Plants that assemble small parts out of stacked trays tie up a person just to swap trays. They need an enclosed tray handling system, a tray palletizer. It takes in stacks of full trays, hands the parts one at a time to the assembly line beside it, and gives back the empty trays as a stack. The next stack must be able to wait while the machine works, and the operator must see inside. It runs two shifts indoors. A loss of air or power must not drop a tray or a part.

The machine docks to the line on its left side, by three M10 screws 60 mm apart and 178 mm above the floor. The line's own guard closes that side.

The maker is a special-machine builder with its own sheet-metal and machining shop. It cannot mill a whole welded frame, and it will not pay for moulds or press tools.

| Target or limit | Value |
|---|---|
| Trays | 596 x 396 mm, stacking at 20 mm, up to 30 kg; also 600 x 400 mm |
| Stack | up to 800 mm high, 200 kg |
| Load at the tool mount (ISO 9409-1-63-4-M6) | 35 kg with gripper |
| Hand-over point | 340 mm outside the left face, 45 mm in front of the middle docking screw, fingertips at 1,000 to 1,150 mm |
| Repeatability there | ±0.2 mm |
| Time per part | 5 s at most |
| Tray change | 8 s at most |
| Floor space, doors shut | 3.9 x 1.75 m |
| Headroom | 2.9 m |
| Mass without trays | 2,200 kg at most |
| Supply | 400 V three-phase, 2.8 kW; air 6 bar, G1/4 |
| Stop functions | EN 60204-1 |
| Volume | 40 a year |
| Works cost | €75,000 at most |

# The design

**One tray goes up, the stacks stay down**

The heavy thing is the stack, 200 kg, and the machine needs two at work: one being emptied, one growing with empties. I could raise each stack so that its top tray always meets the gripper. That takes two lifts, each holding 1,960 N plus its platform. If the stacks stay near the floor and only the top tray rises, one lift holds 30 kg plus its own beam and fork. I choose that.

The two stacks could stand in line or side by side. The side-by-side machine comes out 3,484 mm long over everything, and another 600 mm tray in line would break the 3.9 m limit. So I lay two lanes 580 mm apart. Each has an inner conveyor for the working stack and an outer one, on which the next stack waits outside the housing.

The fork must travel across the lanes anyway. That travel can also bring either row of pockets under the tool, so the part handler needs only x and z. A third gantry axis would add a motor, rails and weight on the overhang, and the cost aim speaks against it.

**Moving 200 kg at ankle height**

The belts run 180 mm above the floor. With a friction of 0.3 on a stainless slider bed, a stack needs 2,000 N x 0.3 x 0.042 m = 25 Nm at the drum. Side gearmotors have no room: only 70 mm remains between the feet of the two lanes. A geared drum motor of 80 mm, good for 32 Nm, fits inside the belt. Both drums are crowned, so the belt tracks in either direction.

The inner modules sit on slots, 3 mm either way, so that a stack at its stop can be centred under the fork. Slotted side guides open the lane for the 600 x 400 trays.

**Lift and fork**

The fork holds the tray 553 mm in front of its beam, so I carry the beam on two columns. One cross shaft at their feet drives a belt in each column. I estimate beam, shuttle and fork at 70 kg. With a full tray, holding takes 981 N, and accelerating at 5 m/s² takes 100 x 14.8 = 1,480 N. The 4.8 Nm servo through 10:1 and a pulley of 200 mm per turn gives 4.8 x 10 / 0.0318 x 0.9 = 1,360 N continuously and about 4,000 N at peak. Its 9 Nm brake holds 2,830 N. If the rear belt took all 1,480 N, the 25 mm shaft would twist by about 0.3 mm at the belt.

The shuttle needs 49 kg x 5 = 245 N; its 0.4 kW servo gives 360 N. Tray and fork pull on the upper shuttle rail with about 1.2 kN, which is light work for two size 20 blocks.

Friction pads could hold the tray, but then it slips as soon as pressure leaks away. Instead four folded stainless fingers hook 12 mm under the rim. Each carries 74 N at 61 mm, which is 25 MPa in a section of 116 x 3.04 mm. Pilot check valves keep the cylinders shut. The front pair closes on its stops as the datum, and the rear pair pushes the tray against it with less pressure.

**Reaching past the left face**

The tool must work 340 mm outside the housing, so the gantry beam overhangs its left bracket. Carriage, slide and full load come to about 82 kg by estimate. The beam is 220 mm high with I = 49 x 10⁶ mm⁴. With these 804 N taken at the carriage's middle, 662 mm from the middle of the bracket's screws, and 995 mm between brackets, it bends down about 0.06 mm, and the load in front of it adds some twist. Both repeat, so they can be taught out.

The traverse needs 82 x 5 = 410 N; 4.8 Nm through 5:1 gives 710 N. I pretension each strand to about 1.3 kN, so the slack side stays taut at these 410 N wherever the carriage stands. The pulley then carries 2.6 kN at rest and at most 4.7 kN at the drive's 2,100 N peak; the gearbox bearings allow 5.5 kN.

A runaway traverse holds 164 J plus its rotor, about 190 J by estimate, and a drive that still pushes with its 2,100 N adds 52 J over the dampers' stroke of 25 mm. One damper of 200 J would miss these 242 J by 42 J, and a thicker one does not fit between carriage and beam. So two of 200 J stand side by side toward each end, 37 mm apart in one holder. At full load I take 10 kN for each. The stop bar then bends with 163 MPa, where C45 yields from about 300 MPa. The most loaded of its four M8 screws is pulled with 7.9 kN and sheared with 5.8 kN, which it bears. The two bracket arms share the 20 kN and bend with about 160 MPa.

The vertical axis moves about 45 kg and needs 45 x 14.8 = 670 N. A 20 x 20 ball screw on a 3.2 Nm servo gives 900 N, and its brake holds 1,410 N. All four servos reach their speed at 3,000 rpm.

**A frame that is never milled**

The frame is welded mostly from 120 x 120 x 12 mm S235 tube. The thick wall costs weight, but it takes screws up to M12 directly, where nuts inside a closed tube could not be reached. Holes are drilled and tapped after welding, from one datum. No machine here can mill the frame, so accuracy comes from shims: the lift unit is 1,204 mm wide between posts 1,210 mm apart, with 3 mm of shims a side. The gantry's brackets are small enough to be faced after welding, and screws and dowels hold them on the posts.

At 40 a year, sheet parts are laser cut and folded from a few stock gauges. Long guides need straight seats, so beams and columns are aluminium extrusions with milled rail seats. Gantry and lift beam share one section, and one column section turned end for end serves both sides. That saves two dies. Carriage and fork plates are laser cut or milled from 6061. Rails, belts, gearboxes, cylinders, tool changer and controls are bought.

**People at the tunnel**

Stacks enter through a tunnel on the right. A light curtain guards each lane's mouth and is muted only while a stack passes. A shutter closes each lane behind the working stack. The next stack waits outside the curtain. Four glazed doors with guard locks give the view and the access. On a stop the drives brake first; then torque and air go off and the spring brakes close.

Each servo has one hybrid cable for power, brake and encoder. Energy chains serve lift, shuttle, traverse and vertical axis. The conveyor leads run in a steel trunk between the lanes.

**Order of building**

The frame is welded, coated and levelled. The lift is built on a bench and comes in from the right. Conveyors follow, then the bulkhead with its shutters, the gantry from the left, cabinets and doors, and last the roof and plinths. The price of this order is that the lift can leave as one unit only after trunk, bulkhead, gantry and cabinets are out.

**Check against the brief**

- Trays: met for 596 x 396 mm; fingers and drives carry 30 kg. The larger tray fits the lanes once the guides and inner modules are reset, but on the fork it would meet the clamps' pads at its corners first. So a second set of four pads goes with the machine, 2 mm thinner and with the wings 2 mm further out, and is changed over with the guides. The larger tray's hold is to be tested.
- Stack: met. The doorway is 935 mm clear above the belt, and the drum has 32 Nm against 25.
- Tool load: met, 900 N against 670 N with 35 kg.
- Hand-over point: met. The tool works to 345 mm outside, with tips from 955 to 1,305 mm.
- Docking: met in place, three holes 60 mm apart and 178 mm above the floor.
- Two shifts: not shown. The life of belts, guides and gearboxes must be worked out from the daily cycles.
- Repeatability: to be tested.
- Time per part: 4.2 s of motion from the farthest pocket to the lowest hand-over, at 5 m/s². Whether settling and valves fit into the other 0.8 s is to be tested.
- Tray change: not shown yet. Motion takes 7.1 s with both stacks nearly down to the belt; the response of clamps and axes must be added and timed.
- Floor space: met, 3,484 x 1,546 mm over screw heads and handles.
- Headroom: met, 2,570 mm to the top of the signal tower.
- Mass: met by estimate, about 1,900 kg.
- Supply: voltage and air port met. The 2.8 kW is not shown, since the servos alone are rated at 4.4 kW together. The draw over a full cycle must be worked out before release; if it is too high, the controller must stagger the axes.
- Stop functions, and holding without air or power: designed in, to be tested. The tool changer must still be specified with a lock that holds without air.
- Volume: no piece needs a mould or stamping tool, but the four extruded sections do need their dies. Whether the maker pays for those is still to be asked.
- Works cost: not costed, which must be done from the parts list before release. The two-axis gantry, shared sections and laser-cut parts serve it.

Weak spots, which stay open:

- The fingers must reach the lowest tray, so a lift that overruns its lower stop sets them on the belt. Only 1 mm is left there, and the buffers give more. The lift needs harder stops set higher, or a safely limited speed near the floor.
- A stack needs about 9 s to travel in at 0.15 m/s, and work may pause for it. The buyer must say whether the line can bear that.
- The open left side is safe only with the line's guard in place. A coded two-channel switch for that guard goes with the machine and is fitted at docking. It is wired into the stop circuit through the line's plug, so that the drives get no torque while the guard is open, the line is unplugged or the switch is not yet fitted.

The model below has neither the second set of pads nor the guard's switch, since both are supplied loose. They must be on the parts list before I release it.

design.py (build123d, millimetres) builds the pieces and their assembly, and ends with product, the parts list, where each made piece names the folder of its shop programs. Its other words: bodies: what moves as one, the first standing still; joins: how the copies of a body hold; joints: a tree, each at 0 in the pose drawn; stops: copies that meet at the end of a range; couples: gears, screws, belts and cables; cables: drawn only; order: each copy with the way it comes from, and how far; show: about six seconds of the product at work; carries: the load of its use; yearly: how many are made in a year; spec: the ratings, loads, sizes and flows of such a product; drives: what moves each axis; tools: tool points with their payload. Part 1 of 6:

FILE: design.py
"""Two-lane tray palletizer: a lift with a shuttle fork presents trays to a two-axis gantry.

x runs along the glazed front, y to the rear, z up, from the floor at the front left corner.
"""

import math
from collections import defaultdict, namedtuple
from contextlib import contextmanager
from functools import cache
from itertools import product as combinations

from build123d import *


X, Y, Z = Vector(1, 0, 0), Vector(0, 1, 0), Vector(0, 0, 1)
CUT = Mode.SUBTRACT
BOTH = (-1, 1)

# ---------------------------------------------------------------- stock gauges
THIN, PANEL, SHELL, STIFF = 1.52, 1.9, 2.66, 3.04
PLATE_6, PLATE_13, PLATE_16 = 6.35, 12.7, 15.88

# ---------------------------------------------------------------- frame
LENGTH, WIDTH, HEIGHT = 2000, 1450, 2200
MID_Y = WIDTH / 2
POST, RAIL_TUBE = 120, 80
TUBE_WALL, LIGHT_WALL = 12, 10
BASE_Z, SETBACK = 88, 2  # SETBACK: the long tubes end short of the cladding's bend
BASE_TOP, BASE_MID = BASE_Z + POST, BASE_Z + POST / 2
LINTEL_Z = HEIGHT - POST
SPAN = WIDTH - 2 * POST  # clear between the front and the rear posts
SHIM, SHIM_SIZE = 3, (25, 9)  # what stands between the posts is this much narrower a side, and is shimmed to the frame as welded
CELL = 1280  # the right posts begin here
CABINET_X = CELL + POST
ROOF_BEAM_X = (RAIL_TUBE / 2, 700, CABINET_X - RAIL_TUBE / 2)
SLEEPER_H = 60
FOOT_X = (POST / 2, CELL + POST / 2, 1945)
BUSH_D, BUSH_H, BUSH_SPIGOT = 50, 12, 30
DOCK_Y, DOCK_Z = (MID_Y - 60, MID_Y, MID_Y + 60), 178  # holes for docking the line
CLADDING_Z = [242 + 350 * k for k in range(6)]
CLADDING_HOLE_Y, PLINTH_NOTCH = 62, 198
PLINTH_Z, PLINTH_GAP = 150, 4
PLINTH_X, PLINTH_SLOT = (78, 236, 743, 1242, 1500, 1855), (7, 30)  # the plinths slide down to the floor after levelling
OUTRIGGER_Y, OUTRIGGER_END = 75, 2720
END_ANGLE, END_ANGLE_L = (100, 100, TUBE_WALL), WIDTH - 2 * (OUTRIGGER_Y + RAIL_TUBE)  # EN 10056-1
FLANGE_Y, FLANGE_BOLT_Y = (48, 179), (60, 170)  # the heads clear a fillet of 6 round the tube

# ---------------------------------------------------------------- doors and cabinets
DOOR_DEPTH, DOOR_GAP = 25, 3
LEAF_W, LEAF_H = 574, 1862
LEAF_Z = (BASE_TOP + LINTEL_Z) / 2
WINDOW_X, WINDOW_H = (67, 520), 1750
PANE, PANE_LAP, STUD_INSET, STUD_Z = 5, 18, 9, range(-810, 811, 405)
STILE_X, HANDLE_PITCH, STRIKER_Z = 549, 115, 856
DOOR_TUBE, DOOR_TUBE_INSET = (30, 20, 3), 4.5  # stile and rails inside a leaf
DOOR_TUBE_X, DOOR_TUBE_BACK = LEAF_W - DOOR_TUBE_INSET - DOOR_TUBE[0] / 2, PANEL + DOOR_TUBE[1]
STRIKER, STRIKER_BOLT, LOCK_W = (30, 12, 40), 12, 84
LOCK_FACE, LOCK_D = DOOR_TUBE_BACK + STRIKER[1], 36
HINGE_Z, HINGE_PIVOT, HINGE_H = (-700, 0, 700), (9, 8), 30  # concealed hinges
HINGE_FOOT, HINGE_HOLE_Y, DOOR_SWING = 8 - SHELL, (44, 60), 105
CABINET_W, CABINET_D, CABINET_H = LENGTH - CABINET_X, 175, HEIGHT - BASE_TOP
CABINET_Z = BASE_TOP + CABINET_H / 2
CAB_DOOR_W, CAB_DOOR_H = CABINET_W - 2 * (SHELL + DOOR_GAP), CABINET_H - 2 * DOOR_GAP
CAB_HINGE_X = LENGTH - SHELL - DOOR_GAP
LOCK_INSET, LOCK_Z = 51, (413, 1880)
KEEPER, KEEPER_RAMP = (20, 12, 52), (18, 2)
CAM_BACK = DOOR_DEPTH + KEEPER[1] + 0.5  # the play covers the fold of the door's rim
PANE_HOLE, WASHER = 8, (5.3, 15, 1.2)  # the pane grows and shrinks round its studs; washer to ISO 7093
PANEL_X = 1703  # centre line of screen and flap
SCREEN_W, SCREEN_H, SCREEN_Z, SCREEN_RIM, SCREEN_T, GLASS = 378, 330, 1525, 18, 12, (336, 238)
BUTTON_HOLE, BUTTON_Z = 22.3, 1295  # IEC 60947-5-1 panel hole
STOP_X, KEY_X, BUTTON_X = 1530, 1654, [1753 + 45 * k for k in range(4)]
FLAP_W, FLAP_H, FLAP_Z, FLAP_HINGE = 400, 164, 1147, (-140, 140)
KEY_BOX_D, KEY_STUDS = 85, (-175, 175)
CALL_X, CALL_Z = 1333, (1470, 1630)
TOWER_AT, TOWER_D, TOWER_POLE, TOWER_HOLE, LAMP_H = (1555, 120), 44, 205, 24, 42
TUNNEL_Z, MOUNT_X = 1130, 1650  # switch cabinet over the stack tunnel
INNER_W, TUNNEL_L = WIDTH - 2 * CABINET_D, CABINET_W - DOOR_DEPTH - DOOR_GAP
SWITCH_H = HEIGHT - TUNNEL_Z - SHELL
SWITCH_Z = HEIGHT - SWITCH_H / 2
SWITCH_DOOR_W, SWITCH_DOOR_H = INNER_W - 2 * DOOR_GAP, SWITCH_H - 2 * DOOR_GAP
SWITCH_HINGE_Z, SWITCH_LOCK_Z = (-400, 0, 400), (-350, 350)
VENT, VENT_BOLT = 124, 70  # cut-out of filter fan and outlet
OUTLET_AT, FAN_AT, INLET_AT, LINE_AT = (400, 330), (1860, 950), (1860, 620), (1870, 1180)
HANDLE_BOLT, SWITCH_SHAFT = 24, LENGTH - 12 - MOUNT_X  # door coupling of the main switch
CURTAIN_X, CURTAIN_Z, CURTAIN_PLUG = 1900, 685, 26  # a light curtain across each lane of the tunnel's mouth
MUTING_X, MUTING_Z = CURTAIN_X - 15, 228  # the muting beams of a lane cross behind its curtain
LANE_STOP_AT = (MID_Y, 1250)  # stop button over the loading place
BACK_WALL_Y, BACK_WALL_Z, BACK_WALL_LIP = 128, (TUNNEL_Z, HEIGHT - RAIL_TUBE), 35  # of the switch cabinet
SEAL_T, SEAL_W = 4.2, 12  # foam, squeezed into the door's gap
SLOT, SLOT_Y = (280, 50, 10), (MID_Y, MID_Y + 300)  # cable slots of the mounting plate
CABLE_Z, LOW_CABLE_Z, DUCT_Z = 2050, 1148, 1990  # cable levels
GROMMET, BUNDLE, LEAD_HOLE = 50, 35, 16  # holes for cables
POWER_PORT, SIGNAL_PORT, AIR_PORT, CALL_PORT = (1580, 1900), (1500, 1330), (1520, 1600), (80, 1430)
LIFT_PORT_X, FLOOR_PORT_Y, TUBE_PORT, AIR_INLET_AT = 1750, 65, (110, 160), (1840, 1340)
LOCK_PORT_X, LOCK_PORT_Y = (1240, 800), 95  # where the lower guard locks' leads enter the front and the rear base tube

# ---------------------------------------------------------------- trays and conveyors
TRAY_L, TRAY_W, TRAY_PITCH, TRAY_H = 596, 396, 20, 32  # Euro size 600 x 400
TRAY_BASE, RIM_Z, TRAY_CORNER = (560, 360), (12, 22), 20
NEST_LEAD = (3, 2)  # chamfers on the base and in the ring: a tray finds its nest from 5 aside
POCKET_PITCH, POCKET, FINGER_WAY = (120, 140), (90, 120, 14), (510, 24)  # the gripper's pins drop into the way
STACK_TRAYS, DECK = 39, 180
STACK_X, WAITING_X, READY_X = 938, 2400, 2300  # the next stack waits outside the curtain, on the outer belt alone
LANE_Y = (MID_Y - 290, MID_Y + 290)
MODULE_L, MODULE_X = 1043, (592, 1652)
MODULE_FEET, MODULE_HALF, SIDE_FOOT = (200, 982), 222, 33
FOOT_BOLT_Y, MODULE_SHIFT = 20, 3  # slots in its feet set a module either way, until the stack at its stop stands centred under the fork
FOOT_WASHER = (8.4, 16, 1.6)  # ISO 7089 M8
DRUM_D, DRUM_L, DRUM_X, AXLE_D = 80, 420, (50, 1010), 20
CROWN, CROWN_FLAT = 0.8, 200  # both drums taper by this on the diameter outside their flat middle, and so track the belt either way
DRUM_MOTOR_L, DRUM_SHAFT_END, DRUM_FLATS = 2 * (MODULE_HALF - 6), MODULE_HALF + 18, 14
SHAFT_PLATE, SHAFT_PLATE_BOLT = (36, 68), 25
BELT_T, BELT_W = 2, 380
DRUM_Z = DECK - BELT_T - DRUM_D / 2
SIDE_TOP, BED_TOP = DECK - 4, DECK - BELT_T
BED_X, BED_SCREW_X, BED_DEPTH, BED_TONGUE = (DRUM_X[0] + 32, DRUM_X[1] - 24), (140, 580, 920), 45, 22  # the bed ends 5 from the drums, and so fills their nips
RIB, RIB_L, RIB_X = (40, 40, 4), 400, range(190, 900, 220)
GUIDE_BAR, GUIDE_X, GUIDE_BOLT = (310, 19, 20), (346, 810), 120
GUIDE_Y, GUIDE_SLOT = 209.7, (5.6, 3)  # 2.2 a side to the tray's rim; the slots open the lane to 406 for trays of the full Euro size
DRUM_WALL, HUB_L, HUB_RIM = 4, 26, 6
HUB_D, HUB_SPIGOT = DRUM_D - CROWN, DRUM_D - 2 * DRUM_WALL - 0.3
SEAT_D, HUB_SEAT, SHOULDER_D, SPACER_D = 41.98, 12, 36, (20.2, 26)  # seat N7 for a bearing 6004 to ISO 15
EYE_X, BOND_AT, TENSION_Y = 480, (520, 118), MODULE_HALF + 12
STOP_X_RUN, STOP_Z, STOP_TOP = (7, STACK_X - TRAY_L / 2 - MODULE_X[0] - 0.5), 164, DECK + 16
NIP_GUARD, NIP_BOLT = (37, 440), 212  # ends 3 from the belt
TRUNK, TRUNK_X, TRUNK_POST = (60, 40, 3), (730, 2680), (60, 60, 4)  # carries the conveyors' leads between the lanes
TRUNK_TOP, POST_HEAD = BASE_Z + TRUNK[1], (112, 60)
SIGNAL_DROP_X, MOTOR_DROP_X = (1180, 2240), (1475, 2535)  # where the leads of the inner and the outer conveyors enter it

# ---------------------------------------------------------------- bulkhead and shutters
BULKHEAD_Z, OPENING_TOP, OPENING_Y = BASE_TOP + 7, 1115, (173, 672)
SHUTTER_W, SHUTTER_Z, SHUTTER_D, SHUTTER_STROKE, SHUTTER_OFF = 470, (260, 1095), 45, 900, 9
RODLESS_W, RODLESS_Z, RODLESS_L, SLIDER_L = 40, 880, 1170, 160
STIFFENER_Z, STIFFENER = 380, (100, 40)  # closes a box across the shutter
SHOE, SHOE_Z, TRACK_Y, TRACK_Z = (29, 42, 50), (300, 700), (130, 153, 172), (260, 1640)  # guide of the shutter's outer edge
ENTRY, ENTRY_AT = (105, 40), ((198, 1680), (1100, CABLE_Z), (1262, DUCT_Z))
ENTRY_CUT, ENTRY_BOLT = (73, 28), 45
WALL_ENTRY_AT = ((245, ENTRY_AT[0][1]), ENTRY_AT[1], (MID_Y, DUCT_Z))  # in the switch cabinet's back wall
SCANNER_Y, SCANNER_Z = 228, 1178

# ---------------------------------------------------------------- linear axes
Guide = namedtuple("Guide", "rail_w rail_h block_w block_l block_h along across screw rail_screw sunk")
SIZE_25 = Guide(23, 22, 48, 84, 36, 35, 35, 6, "ISO4762 M6x25", 9)  # ISO 12090-1 profile rail, size 25
SIZE_20 = Guide(20, 17.5, 44, 78, 30, 36, 32, 5, "ISO4762 M5x20", 8.5)  # ISO 12090-1 profile rail, size 20
RAIL_PITCH = 60
SEAT, SEAT_PLAY, SEAT_RUN = 2.5, 1, 6  # each rail lies in a milled seat this deep, against one wall of it; the seat runs on past its ends
BEAM_H, BEAM_D, RAIL_SPREAD = 220, 130, 90
CHANNEL_H, CHANNEL_D, WEB = 104, 64, 14  # one extrusion serves gantry and lift beam, section
FACE_WALL, BACK_WALL, SIDE_WALL, BACK_BOLT = 16, 12, 8, 82
END_PORTS = [(FACE_WALL / 2, s * 66) for s in BOTH] + [(CHANNEL_D + WEB / 2, s * 30) for s in BOTH]
PULLEY_D, PULLEY_TEETH, PULLEY_W, PER_TURN = 61.8, 20, 38, 200  # AT10
TIMING_W, TIMING_T, BELT_OFF = 32, 2.5, 31  # BELT_OFF: from the wall to the middle of the belt
IDLER_OFF = BELT_OFF - PULLEY_W / 2
IDLER_D = PULLEY_D - 2 * TIMING_T  # the belt rides on it with the tips of its teeth
IDLER_FLANGE, PIN_HEAD, PIN_GAP = (3, 2), 3, 1  # PIN_GAP: the pin ends short of the wall, so that its screw clamps the bearings
IDLER_SEAT, IDLER_FOOT, IDLER_WASHER = (PULLEY_W - IDLER_OFF) / 2, (56, 10), 40
PIN_SEAT = IDLER_OFF + PULLEY_W - IDLER_SEAT + HUB_SEAT - PIN_GAP
IDLER_END, TAKE_UP = 45, 4  # each way: 16 of belt in all, more than a tooth and the stretch
CLAMP_L, CLAMP_W, CLAMP_T, CLAMP_BOLTS, BELT_GROOVE = 160, 56, 10, (55, 22), TIMING_W + 0.4
BELT_PITCH, TOOTH_GAP, FLANK = 10, (4.8, 2.7), 30  # floor and depth of the gap for an AT10 tooth, and its flanks
DOG_H = 12
GEAR_PCD, GEAR_SPIGOT, GEAR_SHAFT = 70, 50, 20
STOP_BLOCK, STOP_BOLT, BUFFER_Z = (22, 44, 52), (8, 13), 39  # its screws stand toward the buffer, away from the edge that it would tip over
BUFFER_D, BUFFER_H = 20, 25  # an axis has room to squeeze it to half its height
BUFFER_WELL = (30, 10)  # the vertical axis' lower buffer stands in it, with room to bulge
OVERTRAVEL = 10  # the working points keep this far from the stops; the drives' soft limits lie halfway between
Motor = namedtuple("Motor", "flange length spigot pcd screw shaft shaft_l")
MOTOR_100 = Motor(100, 230, 95, 115, "ISO4762 M8x25", 19, 40)
LIFT_MOTOR = MOTOR_100._replace(length=300)
MOTOR_80 = Motor(80, 165, 70, 90, "ISO4762 M6x25", 19, 40)
MOTOR_60 = Motor(60, 160, 50, 70, "ISO4762 M5x20", 14, 30)
MOTOR_FLANGE = 10
Plug = namedtuple("Plug", "thread d bend tail")  # angled; the bend from the socket's mouth, the tail from the bend
MOTOR_PLUG, DRUM_PLUG, PLUG_THREAD = Plug(23, 26, 14, 55), Plug(12, 15, 9, 35), 6  # IEC 61076-2 M23 and M12
HUB_WALL, SLIT, SLIT_SCREW_Z = 12, 1.5, -20  # clamping hubs

# tray lift
LIFT_RANGE = (-952, 50)
COLUMN_D, COLUMN_W, COLUMN_Z, COLUMN_L = 80, 120, 60, 1400
COLUMN_RAIL, CHAMBER, COLUMN_BACK = 27, (49, 111), 9  # across the column, from its outer face
COLUMN_BELT = CHAMBER[1] - BELT_OFF
COLUMN_FLUTES, FLUTE = (16, 108), (8, 3)  # along its back
COLUMN_COVER, COLUMN_COVER_Z = (10, 115), (212, 545)
LIFT_SWITCH_AT, LIFT_SWITCH_NOSE = (176, 393), (12, 9.5)  # on the rear column
LIFT_DUCT_X, LIFT_DUCT_Y, LIFT_DUCT = 58, (195, 300), (40, 120)
COLUMN_Y = POST + SHIM  # from the machine's face to the column's
ANGLE_Z, ANGLE_LEG, ANGLE_L, ANGLE_T = (310, 1330), 50, 70, 8
SHAFT_X, SHAFT_Z, SHAFT_D, LIFT_IDLER_Z = POST + 45, 170, 25, COLUMN_Z + COLUMN_L - IDLER_END
SHAFT_L = WIDTH - 2 * (COLUMN_Y + COLUMN_BELT - PULLEY_W / 2)
FLANGE_BEARING_BOLT, CLAMP_ACCESS_Z = 37.5, 500  # flange unit UFL005; the key reaches the belt clamp at this height
LIFT_RAIL_Z, LIFT_RAIL_L, LIFT_BLOCK_Z, LIFT_DOG_Z = 100, 1300, (1105, 1300), 1235
LIFT_PLATE_X, CARRIAGE_T = POST + COLUMN_D + SIZE_25.block_h, 19
LIFT_PLATE_W, LIFT_PLATE_Z, LIFT_PLATE_BOLTS = 165, (1060, 1345), (129, 153)
LIFT_DOG_H = LIFT_PLATE_X - SHAFT_X - PULLEY_D / 2
GEAR_PLATE_W, GEAR_PLATE_Z = 160, (60, 262)
LIFT_GEAR_W, LIFT_GEAR_OFFSET, LIFT_GEAR_TOP, LIFT_GEAR_BOLT_Z = 100, 40, 180, (74, 238)
LIFT_GEAR_BACK = SHAFT_X - RAIL_TUBE - PLATE_13
LIFT_BEAM_BACK, LIFT_BEAM_Y, LIFT_BEAM_Z, LIFT_BEAM_L = LIFT_PLATE_X + CARRIAGE_T, 135, 1170, 1180
LIFT_BEAM_FACE = LIFT_BEAM_BACK + BEAM_D
LIFT_BOTTOM, MAST_TOP, MAST_BACK = 985, 1700, 405
LIFT_TROUGH_Y, LIFT_TROUGH_W = (300, 1150), 181

# tray shuttle and fork
SHUTTLE_RANGE, FORK_Y = (-165, 535), 540
SHUTTLE_RAIL, SHUTTLE_PULLEYS, SHUTTLE_DOG = (90, 1000), (190, LIFT_BEAM_L - IDLER_END), 72  # along the lift beam
SHUTTLE_W, SLIDE_T, SHUTTLE_BLOCK = 356, 16, 70
SHUTTLE_H = 2 * RAIL_SPREAD + SIZE_20.block_w + 6
FORK_X = LIFT_BEAM_FACE + SIZE_20.block_h + SLIDE_T
FORK_END, ARM_OUT, ARM_Z, ARM_ROOT_Z = 1235, 172, (1165, 1250), 1062  # the arms stand 26 outside the pockets
ARM_L = FORK_END - PLATE_13 - FORK_X
HELD_Z = DECK - LIFT_RANGE[0] - 8  # the fingers enter 3.5 below the lowest tray's rim, 4.5 above the lift's stop
CLAMP_X, CLAMP_Z, CLAMP_STROKE = (STACK_X - 235, STACK_X + 235), 1189, 25
CYLINDER, YOKE_T = (92, 65, 42), 13  # guided cylinder, bore 25
FINGER_W, FINGER_REACH = 116, 186
FINGER_Y = ARM_OUT + CYLINDER[1] + YOKE_T + SHIM  # the front clamps close on their stops, behind shims; the rear ones still have this much to go
PAD_X, PAD_H, PAD_BOLT, PAD_PLAY = (-35, 61.5), 14, 25, 0.2  # along the tray, outward from the cylinder
CLAMP_COVER_X, CLAMP_COVER_Y = 560, 290
ARM_SLOTS, TRAY_EYE_X = ((150, 110), (STACK_X - FORK_X, 130)), 820  # middle and length
ANGLE_GEAR_AXIS, ANGLE_GEAR_TOP = 86, 65

# gantry
TRAVERSE_RANGE, VERTICAL_RANGE, JAW_STROKE = (-230, 1255), (-40, 330), 10
TRANSFER_Z, TRAVEL_Z = VERTICAL_RANGE[0] + OVERTRAVEL, VERTICAL_RANGE[1] - OVERTRAVEL
TRANSFER_X = -340  # the parts go to the line here
BEAM_X, BEAM_L, BEAM_Y, BEAM_Z = -742, 2000, 900, 1550
TRAVERSE_RAIL, TRAVERSE_PULLEYS = (70, 1900), (1822, IDLER_END)  # along the beam
TROUGH_W, TROUGH_H, TROUGH_T, TROUGH_L = 110, 36, 2, 1980
BRACKET_FOOT, BRACKET_REACH, BRACKET_H, BRACKET_FOOT_T = 140, 1420, 204, 18
BRACKET_RISE, BRACKET_BOLT, BRACKET_DOWEL, BRACKET_PIN = 30, 55, 85, (12, 28)  # it rises over the rear column
CARRIAGE_X, CARRIAGE_BLOCKS, TRAVERSE_DOG = (-452, -25), (-370, -110), -320
CARRIAGE_H = 2 * RAIL_SPREAD + SIZE_25.block_w + 6
STOP_BAR, STOP_BAR_BOLTS, STOP_BAR_RELIEF = (30, BEAM_H, 30), (75, 97), (132, 2)  # across the beam at each end of the rails
DAMPER_D, DAMPER_L, DAMPER_STROKE, DAMPER_PITCH, DAMPER_Z, DAMPER_OFF = 25, 110, 25, 37, -13, 13  # in pairs on the carriage's back, between the dog and the heads of the cover's screws
DAMPER_TIPS = [BEAM_X + u - end for u, end in zip((TRAVERSE_RAIL[0], sum(TRAVERSE_RAIL)), TRAVERSE_RANGE)]
HOLDER, HOLDER_SUNK, HOLDER_BOLTS = (40, 76, 36), 6, (-13, 0, 13)  # its screws stand in a row between the dampers
DAMPER_LOCK, LOCK_TIP = (6, 8), (4, 1.5)  # set screw that locks a damper's thread, and its brass tip
HOLDER_POCKET = (HOLDER[0] + 0.1, HOLDER[1] + 10, 5)
HOLDER_X = [tip - way * (DAMPER_STROKE + 5 + HOLDER[0] / 2) for way, tip in zip(BOTH, DAMPER_TIPS)]
CARRIAGE_Y = BEAM_Y - SIZE_25.block_h - CARRIAGE_T  # its front face
TOOL_X, TOOL_Y, TIP_Z = -125, 680, 985
MAST_W, MAST_D, LEDGE, MAST_WEB = 200, 60, 45, 14  # profile of the vertical axis
VERTICAL_Z, VERTICAL_L, VERTICAL_BLOCK_Z = 1320, 560, (1412, 1498)
VERTICAL_SPREAD = (MAST_W - LEDGE) / 2
SCREW_HEIGHT, LEAD = 34, 20  # ball screw 20 x 20 to DIN 69051
SCREW_Y = CARRIAGE_Y - MAST_WEB - SCREW_HEIGHT
SLIDE_Y = CARRIAGE_Y - MAST_D - SIZE_20.block_h - SLIDE_T  # its front face
SLIDE_Z, SLIDE_EAR = (1345, 1560), 72
NUT_BLOCK, NUT_D, NUT_PCD, BUFFER_X = (100, 66, 45), 36, 47, 40
FLOATING_D, FLOATING_W, FLOATING_BORE, FLOAT = 32.02, 9, 28, 2  # sliding seat G7 for a bearing 6002 to ISO 15, deeper than the ring by FLOAT
NUT_Z = VERTICAL_Z - BUFFER_WELL[1] + BUFFER_H - VERTICAL_RANGE[0]
SUPPORT_Z, SUPPORT_H = NUT_Z + NUT_BLOCK[2] + VERTICAL_RANGE[1] + BUFFER_H, 40
END_PLATE_D, COUPLING_Z = 89, 1828
FOOT_W, FOOT_T, FLANGE_PCD, FLANGE_BORE, FLANGE_PIN = 110, 20, 63, 40, (6, 16)  # ISO 9409-1-63-4-M6
DIAMOND_HEAD, DIAMOND_LAND, DIAMOND_SHANK, DIAMOND_TIGHT = (5.98, 5), 1, (4, 6), 0.02  # relieved locating pin: over its lands and across
FLANGE_Z = SLIDE_Z[0] - FOOT_T
CHANGER_D, CHANGER_H = 90, (42, 43)
DISC_D, DISC_Z, GRIPPER_Z, JAW_Z = 120, 1228, 1160, (1072, 1090)
DISC_H, NECK_D, TOOL_BORE = FLANGE_Z - sum(CHANGER_H) - DISC_Z, 62, 20
FLANGE_SPIGOT, NECK_BOLT, NECK_PIN, GRIPPER_W = (39.96, 5), 25, 20, 64
CHANGER_MODULE = ((57, 122), (-58, 14), (-78, 14))
PIN_X, PIN_D, PIN_COLLAR = 60, 16, (20, 5)
CENTRE_HOLE = 3  # depth of the lathe's 60 degree centre in the pin's tip
FINGER_STUD = (10, 14, 7.7, 3.15)  # thread, length, relief and its width
HOOD_Z, HOOD_SKIRT, HOOD_STEP, HOOD_FRONT = (1345, 2065), 1300, (-340, 760), 610
HOOD_T, HOOD_GAP = SHELL, 3  # the profile's right flank holds the hood this far off the slide and its blocks
HOOD_RIGHT_Z, HOOD_LEFT_Z = range(1700, 1861, 80), range(BEAM_Z - 100, BEAM_Z + 101, 100)  # its screws
NODE_Y, NODE_Z, NODE_T, NODE_NOTCH = (470, 705), (1345, 1610), 44, 75

# energy chains: height, width, bend radius, link pitch, the loop's two legs, the two end runs
Chain = namedtuple("Chain", "height width radius pitch legs fixed moving")
LIFT_CHAIN = Chain(41, 46, 75, 45, (555, 527), (490, 1050), (32, 340))
TRAVERSE_CHAIN = Chain(30, 60, 125, 45, (765, 770), (630, 770), (118, 178))
SHUTTLE_CHAIN = Chain(22, 32, 75, 30, (380, 370), (88, 188), (278, 398))  # lies on its side
VERTICAL_CHAIN = Chain(20, 32, 53, 25, (200, 198), (22, 225), (170, 365))
CHAIN_SKIN, CHAIN_LUG, LUG_T, LUG_L = 2, 16, 8, 40
ONE_LUG = {"Shuttle chain fixed end": (-1,), "Shuttle chain moving end": (1,)}
LIFT_BEND, TRAVERSE_BEND_X, SHUTTLE_BEND, VERTICAL_BEND = (362, 1902), -235, ((LIFT_BEAM_BACK + FORK_X) / 2, 793), (-262, 1725)
CHAIN_POST_Z = (650, 900)
DUCT, DUCT_LANE, HANGER_X, HANGER, LOCK_X = (60, 80), 1284, (240, 970), (120, 190), (POST + CELL) / 2

# ---------------------------------------------------------------- metric screws
PITCH = {4: 0.7, 5: 0.8, 6: 1, 8: 1.25, 10: 1.5, 12: 1.75, 20: 2.5}
CLEARANCE = {4: 4.5, 5: 5.5, 6: 6.6, 8: 9, 10: 11, 12: 13.5}  # ISO 273, medium
COARSE = {4: 4.8, 5: 5.8, 6: 7, 8: 10}  # ISO 273, coarse: for sheets, which must meet a welded or folded piece
CLINCH = {4: (5.4, 7.9, 2), 5: (6.4, 8.7, 2), 6: (8.7, 11, 4)}  # self-clinching nut: shank, body, height
CAP_HEAD = {4: (7, 3), 5: (8.5, 4), 6: (10, 5), 8: (13, 6), 10: (16, 8), 12: (18, 10)}  # head, key
BUTTON_HEAD = {4: (7.6, 2.5), 5: (9.5, 3), 6: (10.5, 4), 8: (14, 5)}
G_QUARTER = (13.157, 1.337)
COUNTERBORE = {4: 8, 5: 9.5, 6: 11, 8: 15}

# A hole enters its piece at "at", against "out". pitch and thread (its depth) belong to tapped holes.
Hole = namedtuple("Hole", "at out d depth through pitch thread reamed")
HOLES = defaultdict(set)  # by piece; the screw joints of the layout below fill it
Seat = namedtuple("Seat", "at along out length width")  # the middle of its floor
RAIL_SEATS = defaultdict(list)  # by piece; the guides of the layout fill it


# ================================================================ features
def facing(at, way):
    return Location(Plane(origin=at, z_dir=way))


def plan(z=0):
    return Plane.XY.offset(z)


def front(y=0):
    """Sketch plane with x across and z up; it faces the front, so that a negative amount extrudes to the rear."""
    return Plane.XZ.offset(-y)


def side(x=0):
    """Sketch plane with y across and z up; it faces right."""
    return Plane.YZ.offset(x)


def block(x, y, z, mode=Mode.ADD):
    """A pad or pocket between two values on each axis."""
    with Locations((min(x), min(y), min(z))):
        Box(*(abs(b - a) for a, b in (x, y, z)), align=Align.MIN, mode=mode)


def about(size, middle=0):
    return (middle - size / 2, middle + size / 2)


def rounds(places, way, d, length, mode=Mode.ADD):
    """Round bosses or bores that start at the places and run along way."""
    with Locations(*(facing(at, way) for at in places)):
        Cylinder(d / 2, length, align=(Align.CENTER, Align.CENTER, Align.MIN), mode=mode)


def boss(at, way, d, length, mode=Mode.ADD):
    rounds([at], way, d, length, mode)


def outline(points, plane=Plane.XY, radius=0, voids=()):
    with BuildSketch(plane) as sketch:
        for loop, mode in [(points, Mode.ADD), *((void, CUT) for void in voids)]:
            turn = sum(a[0] * b[1] - b[0] * a[1] for a, b in zip(loop, [*loop[1:], loop[0]]))
            Polygon(*(loop if turn > 0 else loop[::-1]), align=None, mode=mode)
        if radius:
            fillet(sketch.vertices(), radius)
    return sketch.sketch


def corners(u, v):
    return [(u[0], v[0]), (u[1], v[0]), (u[1], v[1]), (u[0], v[1])]


def windows(plane, places, w, h, radius=0):
    with BuildSketch(plane) as sketch:
        with Locations(*places):
            RectangleRounded(w, h, radius) if radius else Rectangle(w, h)
    return sketch.sketch


def pierce(sketch, reach):
    extrude(sketch, amount=reach, both=True, mode=CUT)


def folded(points, t, plane):
    """Section of sheet that is folded square at each inner point, with an inside radius of t. The metal lies left of the line."""
    line = [Vector(*p) for p in points]
    ways = [(b - a).normalized() for a, b in zip(line, line[1:])]
    lefts = [Z.cross(way) for way in ways]
    near, far = [(line[0], 0)], [(line[0] + lefts[0] * t, 0)]
    for k, corner in enumerate(line[1:-1]):
        turns_left = ways[k].cross(ways[k + 1]).Z > 0
        near.append((corner, 2 * t if turns_left else t))
        far.append((corner + (lefts[k] + lefts[k + 1]) * t, t if turns_left else 2 * t))
    loop = [*near, (line[-1], 0), (line[-1] + lefts[-1] * t, 0), *far[::-1]]
    with BuildSketch(plane) as sketch:
        Polygon(*(p for p, _ in loop), align=None)
        for corner, radius in loop:
            if radius:
                fillet(sketch.vertices().sort_by_distance(corner)[0], radius)
    return sketch.sketch


def pan(plane, w, h, t, flanges):
    """A panel of w x h outside, with flanges of the given heights at its +u, +v, -u and -v edges (0: none)."""
    right, top, left, bottom = (2 * t if height else 0 for height in flanges)
    u, v = (left - w / 2, w / 2 - right), (bottom - h / 2, h / 2 - top)
    extrude(outline(corners(u, v), plane), amount=t)
    edges = [(w, (0, v[1]), plane.x_dir, v), (h, (u[0], 0), plane.y_dir, u), (w, (0, v[0]), -plane.x_dir, v), (h, (u[1], 0), -plane.y_dir, u)]
    for height, (size, start, out, run) in zip(flanges, edges):
        if height:
            with BuildSketch(Plane(plane.from_local_coords(start), x_dir=out, z_dir=out.cross(plane.z_dir))) as section:
                with Locations((size / 2 - 2 * t, 2 * t)):
                    Circle(2 * t)
                    Circle(t, mode=CUT)
                    Rectangle(2 * t, 2 * t, align=(Align.MIN, Align.MAX), mode=Mode.INTERSECT)
                with Locations((size / 2, 2 * t)):
                    Rectangle(t, height - 2 * t, align=(Align.MAX, Align.MIN))
            extrude(section.sketch, amount=run[1] - run[0])


def turned(profile):
    """Revolves (diameter, z) points about z."""
    revolve(outline([(d / 2, z) for d, z in profile], Plane.XZ), Axis.Z)


def drill(piece):
    """The holes that the piece's screws, pins and studs ask for. Blind holes end in the drill's point."""
    series = defaultdict(list)
    for hole in sorted(HOLES[piece]):
        series[hole[2:]].append(hole)
    for (d, depth, through, pitch, thread, reamed), holes in series.items():
        point = (d - pitch) / 2 / math.tan(math.radians(59))
        if through:
            profile = [(d, 0.5), (d, -depth - 0.5), (0, -depth - 0.5)]
        elif pitch:
            profile = [(d, 0.5), (d, -thread), (d - pitch, -thread), (d - pitch, -depth), (0, -depth - point)]
        else:
            profile = [(d, 0.5), (d, -depth), (0, -depth - point * reamed)]
        with BuildPart() as tool:
            turned([(0, 0.5), *profile])
        with Locations(*(facing(hole.at, hole.out) for hole in holes)):
            add(tool.part, mode=CUT)


def grid(xs, ys, zs):
    """Every combination of the values; a single value may stand for a list."""
    return list(combinations(*(v if isinstance(v, (list, tuple, range)) else [v] for v in (xs, ys, zs))))


def spread(middle, half):
    return (middle - half, middle + half)


def bolt_square(pcd, z=0):
    half = pcd / math.sqrt(8)
    return grid((-half, half), (-half, half), z)


# ================================================================ frame
Tube = namedtuple("Tube", "w h wall length")  # along x from 0, the section about the axis
BASE_TUBE = Tube(POST, POST, TUBE_WALL, LENGTH - PLATE_13 - SETBACK)
LEFT_POST = Tube(POST, POST, TUBE_WALL, LINTEL_Z - BASE_TOP)
RIGHT_POST = Tube(POST, POST, TUBE_WALL, HEIGHT - BASE_TOP)
LINTEL = Tube(POST, POST, TUBE_WALL, CELL - SETBACK)
OUTRIGGER_TUBE = Tube(RAIL_TUBE, POST, LIGHT_WALL, OUTRIGGER_END - LENGTH - PLATE_13)
TUBES = {
    "Front base tube": BASE_TUBE, "Rear base tube": BASE_TUBE,
    "Front left post": LEFT_POST, "Rear left post": LEFT_POST,
    "Front right post": RIGHT_POST, "Rear right post": RIGHT_POST,
    "Front lintel": LINTEL, "Rear lintel": LINTEL,
    "Cross tube": Tube(RAIL_TUBE, POST, TUBE_WALL, SPAN),
    "Roof beam": Tube(RAIL_TUBE, RAIL_TUBE, LIGHT_WALL, SPAN),
    "Sleeper": Tube(POST, SLEEPER_H, LIGHT_WALL, WIDTH - 2 * TUBE_WALL),
    "Outrigger tube": OUTRIGGER_TUBE,
    "Trunk": Tube(*TRUNK, TRUNK_X[1] - TRUNK_X[0]),
    "Trunk post": Tube(*TRUNK_POST, TUNNEL_Z - PLATE_6 - TRUNK_TOP),
    "Door stile": Tube(*DOOR_TUBE, LEAF_H - 2 * DOOR_TUBE_INSET),
    "Door rail": Tube(*DOOR_TUBE, LEAF_W - 2 * DOOR_TUBE_INSET - DOOR_TUBE[0]),
}


def tube(piece):
    """Hot-finished hollow section; the inside corners are left sharp"""
    w, h, wall, length = TUBES[piece]
    with BuildPart() as part:
        with BuildSketch(side()):
            RectangleRounded(w, h, wall)
            Rectangle(w - 2 * wall, h - 2 * wall, mode=CUT)
        extrude(amount=length)
        drill(piece)
    return part.part


def make_front_base_tube():
    return tube("Front base tube")


def make_rear_base_tube():
    return tube("Rear base tube")


def make_front_left_post():
    return tube("Front left post")


def make_rear_left_post():
    return tube("Rear left post")


def make_front_right_post():
    return tube("Front right post")


def make_rear_right_post():
    return tube("Rear right post")


def make_front_lintel():
    return tube("Front lintel")


def make_rear_lintel():
    return tube("Rear lintel")


def make_cross_tube():
    return tube("Cross tube")


def make_roof_beam():
    return tube("Roof beam")


def make_sleeper():
    return tube("Sleeper")


def make_outrigger_tube():
    return tube("Outrigger tube")


def make_trunk():
    return tube("Trunk")


def make_trunk_post():
    """Stands on the trunk between the lanes; it carries the curtains' senders, and takes the leads up into the switch cabinet."""
    return tube("Trunk post")


def make_door_stile():
    return tube("Door stile")


def make_door_rail():
    return tube("Door rail")


def angle(piece, w, h, t, length):
    """Rolled or extruded angle along x, its heel on the axis."""
    with BuildPart() as part:
        extrude(outline([(0, 0), (w, 0), (w, t), (t, t), (t, h), (0, h)], side()), amount=length)
        drill(piece)
    return part.part


def make_end_angle():
    """Welded between the outrigger's tubes, it carries the outer conveyors; the stacks come in over it.
    The conveyors end 13 short of its upright leg, clear of the root's radius of 12, which is left off
    """
    return angle("End angle", *END_ANGLE, END_ANGLE_L)


def plate(piece, points, t, radius=3):
    """Flat piece on z = 0."""
    with BuildPart() as part:
        extrude(outline(points, radius=radius), amount=t)
        drill(piece)
    return part.part


def make_base_end_plate():
    return plate("Base end plate", corners(about(POST), (0, FLANGE_Y[1])), PLATE_13)


def make_outrigger_flange():
    return plate("Outrigger flange", corners(about(POST), FLANGE_Y), PLATE_13)


def make_post_head():
    with BuildPart() as part:
        add(plate("Post head", corners(about(POST_HEAD[0]), about(POST_HEAD[1])), PLATE_6))
        pierce(windows(plan(), [(0, 0)], TRUNK_POST[0] - 2 * TRUNK_POST[2], ENTRY_CUT[1] + 8, 5), PLATE_6)
    return part.part


def make_foot_bush():
    """Welded into the base; the M20 spindle of a levelling foot runs in it."""
    with BuildPart() as part:
        turned([(20, -BUSH_H), (BUSH_D - 2, -BUSH_H), (BUSH_D, 1 - BUSH_H), (BUSH_D, 0), (BUSH_SPIGOT - 0.2, 0),
                (BUSH_SPIGOT - 0.2, TUBE_WALL - 1), (BUSH_SPIGOT - 2.2, TUBE_WALL), (20, TUBE_WALL)])
    return part.part


def cladding(piece, way, window, skirt):
    """Corner sheet over a left post, with windows on the ends of base tube and lintel; way is 1 in front and -1 at the rear."""
    line = [(POST - 1, 0), (0, 0), (0, way * (POST - 3))]
    with BuildPart() as part:
        extrude(folded(line[::way], PANEL, plan()), amount=HEIGHT + STIFF - BASE_Z)
        block((-PANEL, POST), (-way * PANEL, way * PANEL), (0, skirt - BASE_Z), CUT)
        pierce(windows(side(), [(way * POST / 2, z - BASE_Z) for z in (BASE_MID + 5, LINTEL_Z + POST / 2 - 4)], *window, 4), PANEL)
        drill(piece)
    return part.part


def make_front_cladding():
    return cladding("Front cladding", 1, (72, 90), PLINTH_NOTCH + 1)


def make_rear_cladding():
    return cladding("Rear cladding", -1, (62, 78), BASE_TOP + 1)


def plinth(points):
    with BuildPart() as part:
        with BuildSketch():
            add(outline(points, radius=1))
            with Locations(*((x, PLINTH_Z - PLINTH_GAP) for x in PLINTH_X)):
                SlotOverall(*PLINTH_SLOT[::-1], rotation=90, mode=CUT)
        extrude(amount=SHELL)
    return part.part


def make_front_plinth():
    top, notch = BASE_TOP - PLINTH_GAP, PLINTH_NOTCH - PLINTH_GAP
    return plinth([(0, 0), (LENGTH, 0), (LENGTH, top), (POST, top), (POST, notch), (0, notch)])


def make_rear_plinth():
    return plinth(corners((0, LENGTH), (0, BASE_TOP - PLINTH_GAP)))


def make_duct_hanger():
    return plate("Duct hanger", corners(about(HANGER[0]), (0, HANGER[1])), STIFF)


def make_cell_roof():
    return plate("Cell roof", corners((0, CABINET_X), (0, WIDTH)), STIFF, 2)


def make_cabinet_roof():
    with BuildPart() as part:
        extrude(outline(corners((0, CABINET_W), (0, WIDTH)), radius=1), amount=STIFF)
        pierce(windows(plan(), [(FAN_AT[0] - CABINET_X, FAN_AT[1])], VENT, VENT, 3), STIFF)
        drill("Cabinet roof")
    return part.part


# ================================================================ doors and cabinets
def door_pan(w, h, hinges):
    """Door of folded sheet: its face on y = 0, its hinge edge on x = 0, notched there for the hinges."""
    pan(Plane((w / 2, 0, 0), x_dir=X, z_dir=Y), w, h, PANEL, [DOOR_DEPTH] * 4)
    extrude(windows(front(), [(0, z) for z in hinges], 4 * PANEL, HINGE_H + 2), amount=-DOOR_DEPTH, mode=CUT)


def make_door_leaf():
    with BuildPart() as part:
        door_pan(LEAF_W, LEAF_H, HINGE_Z)
        pierce(outline(corners(WINDOW_X, about(WINDOW_H)), front(), 2), PANEL)
        drill("Door leaf")
    return part.part


def make_pane():
    return plate("Pane", corners(about(WINDOW_H + 2 * PANE_LAP), about(WINDOW_X[1] - WINDOW_X[0] + 2 * PANE_LAP)), PANE, 6)


def on_operator_door(x, z):
    """A place on the machine's front, in the coordinates of the operator door, which hangs at its right edge."""
    return (CAB_HINGE_X - x, CABINET_Z - z)


def make_operator_door():
    with BuildPart() as part:
        door_pan(CAB_DOOR_W, CAB_DOOR_H, HINGE_Z)
        pierce(windows(front(), [on_operator_door(PANEL_X, SCREEN_Z)], SCREEN_W - 2 * SCREEN_RIM, SCREEN_H - 2 * SCREEN_RIM, 2), PANEL)
        pierce(windows(front(), [on_operator_door(PANEL_X, FLAP_Z)], FLAP_W + 2 * DOOR_GAP, FLAP_H + 2 * DOOR_GAP, 2), PANEL)
        drill("Operator door")
    return part.part


def make_service_door():
    with BuildPart() as part:
        door_pan(CAB_DOOR_W, CAB_DOOR_H, HINGE_Z)
        drill("Service door")
    return part.part


def make_switch_door():
    with BuildPart() as part:
        door_pan(SWITCH_DOOR_W, SWITCH_DOOR_H, SWITCH_HINGE_Z)
        pierce(windows(front(), [OUTLET_AT], VENT, VENT, 3), PANEL)
        drill("Switch door")
    return part.part


def make_keyboard_flap():
    with BuildPart() as part:
        door_pan(FLAP_H, FLAP_W, FLAP_HINGE)
        drill("Keyboard flap")
    return part.part


def make_keyboard_box():
    """Hat section behind the flap, in the flap's coordinates; its brims are spot welded to the door."""
    low, high, brim = -DOOR_GAP, FLAP_H + DOOR_GAP, 24
    line = [(low - brim, PANEL), (low, PANEL), (low, KEY_BOX_D), (high, KEY_BOX_D), (high, PANEL), (high + brim, PANEL)]
    with BuildPart() as part:
        extrude(folded(line, SHELL, plan()), amount=FLAP_W / 2 + 10, both=True)
        drill("Keyboard box")
    return part.part


def make_lock_cam():
    with BuildPart() as part:
        with BuildSketch():
            SlotCenterPoint((17.5, 0), (0, 0), 20)
            Rectangle(9.2, 9.2, mode=CUT)
        extrude(amount=STIFF)
    return part.part


def make_lock_keeper():
    """The door closes on its front face; the cam climbs a ramp behind it, and so draws the door in."""
    x, y, (run, rise) = KEEPER[2] / 2, KEEPER[1] / 2, KEEPER_RAMP
    with BuildPart() as part:
        extrude(outline([(-x, -y), (x, -y), (x, y - rise), (x - run, y), (run - x, y), (-x, y - rise)]), amount=KEEPER[0])
        drill("Lock keeper")
    return part.part


def cabinet_shell(piece):
    """Side cabinet, open toward -y; x from its middle, z from its floor."""
    with BuildPart() as part:
        pan(Plane((0, CABINET_D, CABINET_H / 2), x_dir=X, z_dir=-Y), CABINET_W, CABINET_H, SHELL, (CABINET_D, 40, CABINET_D, CABINET_D - 35))
        drill(piece)
    return part.part


def make_operator_cabinet():
    return cabinet_shell("Operator cabinet")


def make_air_cabinet():
    return cabinet_shell("Air cabinet")


def make_tunnel_roof():
    with BuildPart() as part:
        pan(plan(), TUNNEL_L, INNER_W, SHELL, (30, 30, 30, 30))
        pierce(windows(plan(), [(CURTAIN_X - CABINET_X - TUNNEL_L / 2, 0)], *ENTRY_CUT, 3), SHELL)
        drill("Tunnel roof")
    return part.part


def make_back_wall():
    """Closes the switch cabinet toward the shutters; its inner face is x = 0, and its lip lies under the roof beam."""
    with BuildPart() as part:
        extrude(folded([(0, BACK_WALL_Z[0]), (0, BACK_WALL_Z[1]), (-BACK_WALL_LIP, BACK_WALL_Z[1])], PANEL, front()), amount=MID_Y - BACK_WALL_Y, both=True)
        pierce(windows(side(), [(y - MID_Y, z) for y, z in WALL_ENTRY_AT], *ENTRY_CUT, 3), PANEL)
        drill("Back wall")
    return part.part


def make_mounting_plate():
    """Stands free in the switch cabinet, with the cables behind it; the devices stand on x = 0."""
    with BuildPart() as part:
        pan(Plane((0, 0, 0), x_dir=Y, z_dir=-X), INNER_W, SWITCH_H - 66, STIFF, (40, 0, 40, 0))
        pierce(windows(side(), [(y - MID_Y, CABLE_Z - SWITCH_Z) for y in SLOT_Y], *SLOT), STIFF)
        drill("Mounting plate")
    return part.part


def make_bulkhead():
    """Wall between cell and tunnel, from its lower edge, with a doorway for each lane."""
    h = HEIGHT - 2 - BULKHEAD_Z
    lane, doorway = MID_Y - sum(OPENING_Y) / 2, OPENING_Y[1] - OPENING_Y[0]
    with BuildPart() as part:
        pan(side().shift_origin((0, 0, h / 2)), SPAN - 2 * SHIM, h, SHELL, (36, 0, 36, 0))
        pierce(windows(side(), [(s * lane, 0) for s in BOTH], doorway, 2 * (OPENING_TOP - BULKHEAD_Z), 4), SHELL)
        pierce(windows(side(), [(y - MID_Y, z - BULKHEAD_Z) for y, z in ENTRY_AT], *ENTRY_CUT, 3), SHELL)
        drill("Bulkhead")
    return part.part


def make_shutter():
    with BuildPart() as part:
        pan(side(), SHUTTER_W, SHUTTER_Z[1] - SHUTTER_Z[0], THIN, (SHUTTER_D, 20, SHUTTER_D, 20))
        drill("Shutter")
    return part.part


def make_shutter_stiffener():
    """Channel whose toes (x = 0) are welded to the shutter's back: the closed box keeps the shutter from twisting."""
    half, depth = STIFFENER[0] / 2, STIFFENER[1]
    with BuildPart() as part:
        extrude(folded([(0, -half), (depth, -half), (depth, half), (0, half)], THIN, front()), amount=SHUTTER_W / 2 - 2 * THIN, both=True)
    return part.part


def make_shutter_track():
    """Z section on the bulkhead's back (x = 0); the shutter's shoes slide between its lip and the bulkhead."""
    (foot, web, lip), depth = TRACK_Y, SHOE[0] + 1
    with BuildPart() as part:
        extrude(folded([(depth, lip), (depth, web + SHELL), (0, web + SHELL), (0, foot)], SHELL, plan()), amount=(TRACK_Z[1] - TRACK_Z[0]) / 2, both=True)
        drill("Shutter track")
    return part.part


def make_shutter_shoe():
    with BuildPart() as part:
        extrude(outline(corners(about(SHOE[0]), about(SHOE[2])), radius=4), amount=SHOE[1])
        drill("Shutter shoe")
    return part.part


# ================================================================ conveyor module
def conveyor_side(piece, way):
    """Side of a conveyor, its inner face on y = 0 and its flanges toward way; z from the sleepers."""
    h, drum = SIDE_TOP - BASE_Z, DRUM_Z - BASE_Z
    flanges = (0, 0, SIDE_FOOT, SIDE_FOOT) if way < 0 else (0, SIDE_FOOT, SIDE_FOOT, 0)
    with BuildPart() as part:
        pan(Plane((MODULE_L / 2, 0, h / 2), x_dir=X, z_dir=Y * way), MODULE_L, h, STIFF, flanges)
        with BuildSketch(front()):
            with Locations((DRUM_X[0], drum)):
                SlotCenterToCenter(16, AXLE_D + 0.3)  # the idler's axle slides here to tension the belt
            with Locations((DRUM_X[1], drum)):
                Circle(AXLE_D / 2 + 0.5)
        extrude(amount=STIFF, both=True, mode=CUT)
        with BuildSketch():
            with Locations(*((x, way * FOOT_BOLT_Y) for x in MODULE_FEET)):
                SlotCenterToCenter(2 * MODULE_SHIFT, CLEARANCE[8])
        extrude(amount=STIFF, mode=CUT)
        drill(piece)
    return part.part


def make_front_conveyor_side():
    return conveyor_side("Front conveyor side", -1)


def make_rear_conveyor_side():
    return conveyor_side("Rear conveyor side", 1)


def make_shaft_plate():
    """Takes the drum motor's torque by the flats of its shaft; a set screw takes out the play."""
    with BuildPart() as part:
        add(plate("Shaft plate", corners(about(SHAFT_PLATE[0]), about(SHAFT_PLATE[1])), PLATE_13))
        with BuildSketch():
            Circle(AXLE_D / 2 + 0.15)
            Rectangle(DRUM_FLATS + 0.2, 2 * AXLE_D, mode=Mode.INTERSECT)
        extrude(amount=PLATE_13, mode=CUT)
    return part.part

def make_slider_bed():
    line = [(MODULE_HALF, -BED_DEPTH), (MODULE_HALF, 0), (-MODULE_HALF, 0), (-MODULE_HALF, -BED_DEPTH)]
    length = BED_X[1] - BED_X[0]
    with BuildPart() as part:
        extrude(folded(line, STIFF, side()), amount=length)
        for x, way in combinations(((0, BED_TONGUE), (length - BED_TONGUE, length)), BOTH):  # the drums slide in past the flanges' ends
            block(x, (way * (MODULE_HALF - 2 * STIFF), way * MODULE_HALF), (0, -BED_DEPTH), CUT)
        drill("Slider bed")
    return part.part


def make_bed_rib():
    return angle("Bed rib", *RIB, RIB_L)


def make_side_guide():
    length, w, h = GUIDE_BAR
    half, lead_in = length / 2, 20
    with BuildPart() as part:
        extrude(outline([(-half, -w / 2), (half, -w / 2), (half, w / 2 - 6), (half - lead_in, w / 2), (lead_in - half, w / 2), (-half, w / 2 - 6)]), amount=h)
        with BuildSketch():
            with Locations(*((x, GUIDE_SLOT[1] / 2) for x in spread(0, GUIDE_BOLT))):
                SlotCenterToCenter(*GUIDE_SLOT[::-1], rotation=90)
        extrude(amount=h, mode=CUT)
    return part.part


def make_stack_stop():
    """Bridges the lane's end; the rim of the lowest tray meets its edge, and its legs take the push into the sides in shear."""
    half, top = MODULE_HALF + STIFF, STOP_TOP - STOP_Z
    with BuildPart() as part:
        extrude(folded([(-half, -12), (-half, top), (half, top), (half, -12)], STIFF, side()), amount=STOP_X_RUN[1] - STOP_X_RUN[0])
        drill("Stack stop")
    return part.part


def make_nip_guard():
    """Fills the wedge between the outer drum and the end angle."""
    return plate("Nip guard", corners((-NIP_GUARD[0], 0), about(NIP_GUARD[1])), STIFF)


def crowned(length):
    """(diameter, z) along a drum's face, about its middle."""
    return [(DRUM_D - CROWN, -length / 2), (DRUM_D, -CROWN_FLAT / 2), (DRUM_D, CROWN_FLAT / 2), (DRUM_D - CROWN, length / 2)]


def make_drum_tube():
    length, inside = DRUM_L - 2 * HUB_RIM, DRUM_D - 2 * DRUM_WALL
    with BuildPart() as part:
        turned([(inside, 0), *((d, z + length / 2) for d, z in crowned(length)), (inside, length)])
    return part.part


def make_drum_hub():
    """Bonded into the tube's end; seat for a bearing 6004."""
    with BuildPart() as part:
        turned([(SEAT_D + 1, 0), (HUB_D - 2, 0), (HUB_D, 1), (HUB_D, HUB_RIM), (HUB_SPIGOT, HUB_RIM), (HUB_SPIGOT, HUB_L - 1), (HUB_SPIGOT - 2, HUB_L),
                (SHOULDER_D, HUB_L), (SHOULDER_D, HUB_SEAT), (SEAT_D, HUB_SEAT), (SEAT_D, 0.5)])
    return part.part


def make_drum_axle():
    with BuildPart() as part:
        boss((0, 0, 0), Z, AXLE_D, 2 * (MODULE_HALF + SIDE_FOOT))
        drill("Drum axle")
    return part.part


def make_spacer():
    """Ring that bears on the inner ring of a bearing 6004."""
    bore, d = SPACER_D
    with BuildPart() as part:
        turned([(bore, 0), (d - 0.6, 0), (d, 0.3), (d, IDLER_OFF - 0.3), (d - 0.6, IDLER_OFF), (bore, IDLER_OFF)])
    return part.part


# ================================================================ beams and belt drives
def beam_section():
    """Two chambers and a web, as (depth from the rail seats, height); the belt runs in the front channel."""
    top, lip = BEAM_H / 2, CHANNEL_H / 2
    half = [(CHANNEL_D, lip), (-SEAT, lip), (-SEAT, top), (BEAM_D, top), (BEAM_D, lip), (CHANNEL_D + WEB, lip)]
    voids = [corners((FACE_WALL, BEAM_D - BACK_WALL), (s * (lip + SIDE_WALL), s * (top - SIDE_WALL))) for s in BOTH]
    return half + [(y, -z) for y, z in half[::-1]], voids


def column_section():
    """(depth from the left, width from the outer face): a chamber under the rail, and an open one for the belt."""
    points = [(0, 0), (COLUMN_D + SEAT, 0), (COLUMN_D + SEAT, CHAMBER[0]), (COLUMN_BACK, CHAMBER[0]), (COLUMN_BACK, CHAMBER[1]),
              (COLUMN_D, CHAMBER[1]), (COLUMN_D, COLUMN_W), (0, COLUMN_W)]
    for near, far in (about(FLUTE[0], v) for v in COLUMN_FLUTES[::-1]):
        points += [(0, far), (FLUTE[1], far), (FLUTE[1], near), (0, near)]
    return points, [corners((BACK_WALL, COLUMN_D - FACE_WALL), (SIDE_WALL, CHAMBER[0] - SIDE_WALL))]


def vertical_section(stock=0):
    """(width, depth toward the front): two hollow ledges for the rails, and the ball screw between them.
    It is extruded with stock on both faces of the web; the screw's bed is milled in one setting with the rail seats.
    The right flank is the thicker one, and carries the hood."""
    edge, inner = MAST_W / 2, MAST_W / 2 - LEDGE
    left, right = ([(flank, stock), (flank, -MAST_D - SEAT), (inner, -MAST_D - SEAT), (inner, -MAST_WEB - stock)] for flank in (edge, edge + HOOD_GAP))
    voids = [corners((s * (inner + SIDE_WALL), s * (edge - SIDE_WALL)), (-MAST_WEB, FACE_WALL - MAST_D)) for s in BOTH]
    return right + [(-x, y) for x, y in left[::-1]], voids


def trough_section():
    """(width, height): a plain channel."""
    edge = TROUGH_W / 2
    half = [(edge, 0), (edge, TROUGH_H), (edge - TROUGH_T, TROUGH_H), (edge - TROUGH_T, TROUGH_T)]
    return half + [(-y, z) for y, z in half[::-1]], []


def mirrored(section):
    points, voids = section
    return [(u, -v) for u, v in points], [[(u, -v) for u, v in void] for void in voids]


PROFILES = {  # axis, section, length
    "Gantry beam": ("X", beam_section(), BEAM_L),
    "Lift beam": ("X", beam_section(), LIFT_BEAM_L),
    "Front column": ("Z", column_section(), COLUMN_L),
    "Rear column": ("Z", mirrored(column_section()), COLUMN_L),
    "Vertical profile": ("Z", vertical_section(), VERTICAL_L),
    "Beam trough": ("X", trough_section(), TROUGH_L),
}


def extrusion(piece):
    axis, (points, voids), length = PROFILES[piece]
    with BuildPart() as part:
        extrude(outline(points, side() if axis == "X" else plan(), voids=voids), amount=length)
        for seat in RAIL_SEATS[piece]:
            floor = Plane(seat.at, x_dir=seat.along, z_dir=seat.out)
            extrude(windows(floor, [(0, 0)], seat.length, seat.width, SEAT_RUN), amount=SEAT, mode=CUT)
        drill(piece)
    return part.part


def make_gantry_beam():
    return extrusion("Gantry beam")


def make_lift_beam():
    return extrusion("Lift beam")


def make_front_column():
    return extrusion("Front column")


def make_rear_column():
    return extrusion("Rear column")


def make_vertical_profile():
    return extrusion("Vertical profile")


def make_column_angle():
    return angle("Column angle", ANGLE_LEG, ANGLE_LEG, ANGLE_T, ANGLE_L)


def make_cross_shaft():
    with BuildPart() as part:
        boss((0, 0, 0), Z, SHAFT_D, SHAFT_L)
        drill("Cross shaft")
    return part.part


def make_gearbox_plate():
    return plate("Gearbox plate", corners(about(GEAR_PLATE_W), (0, GEAR_PLATE_Z[1] - GEAR_PLATE_Z[0])), PLATE_13, 12)


def make_idler_roller():
    """Flanged idler; two seats for bearings 6004."""
    rim, lip = PULLEY_D + 2 * IDLER_FLANGE[0], IDLER_FLANGE[1]
    half = [(SHOULDER_D, IDLER_SEAT), (SEAT_D, IDLER_SEAT), (SEAT_D, 0.5), (SEAT_D + 1, 0), (rim, 0), (rim, lip), (IDLER_D, lip)]
    with BuildPart() as part:
        turned(half + [(d, PULLEY_W - z) for d, z in half[::-1]])
    return part.part


def make_idler_pin():
    """An M10 screw draws it to the wall; its head clamps the inner rings, the spacer and the foot."""
    seat, head = PIN_SEAT, SPACER_D[1]
    with BuildPart() as part:
        turned([(0, 0), (AXLE_D - 1, 0), (AXLE_D, 0.5), (AXLE_D, seat), (head, seat), (head, seat + PIN_HEAD - 0.5), (head - 1, seat + PIN_HEAD), (0, seat + PIN_HEAD)])
        drill("Idler pin")
    return part.part


def make_idler_foot():
    """Slides on the wall; the take-up screw pulls it by the thread in its rim."""
    (d, h), (bore, shoulder), top = IDLER_FOOT, SPACER_D, IDLER_OFF + IDLER_SEAT - HUB_SEAT
    with BuildPart() as part:
        turned([(bore, 0), (d - 1, 0), (d, 0.5), (d, h - 0.5), (d - 1, h), (shoulder, h), (shoulder, top), (bore, top)])
        drill("Idler foot")
    return part.part


def make_idler_washer():
    """Covers the wide hole in which the idler's screw moves."""
    return plate("Idler washer", corners(about(IDLER_WASHER), about(IDLER_WASHER)), PLATE_6, 4)


def make_column_cap():
    """The take-up screw of a lift belt bears on it; turned over, it fits the other column."""
    return plate("Column cap", corners((0, COLUMN_D), (0, COLUMN_W)), PLATE_6)


def make_column_cover():
    """Closes the key holes in a column's back, and is notched for the lower angle; u from the column's outer face, v from the floor."""
    (left, right), (bottom, top), (low, high) = COLUMN_COVER, COLUMN_COVER_Z, about(ANGLE_L + 4, ANGLE_Z[0])
    notch = ANGLE_LEG + 2
    return plate("Column cover", [(left, bottom), (right, bottom), (right, top), (left, top), (left, high), (notch, high), (notch, low), (left, low)], THIN, 2)


def make_lift_beam_cap():
    return plate("Lift beam cap", corners((0, BEAM_D - 2), about(BEAM_H)), PLATE_6)
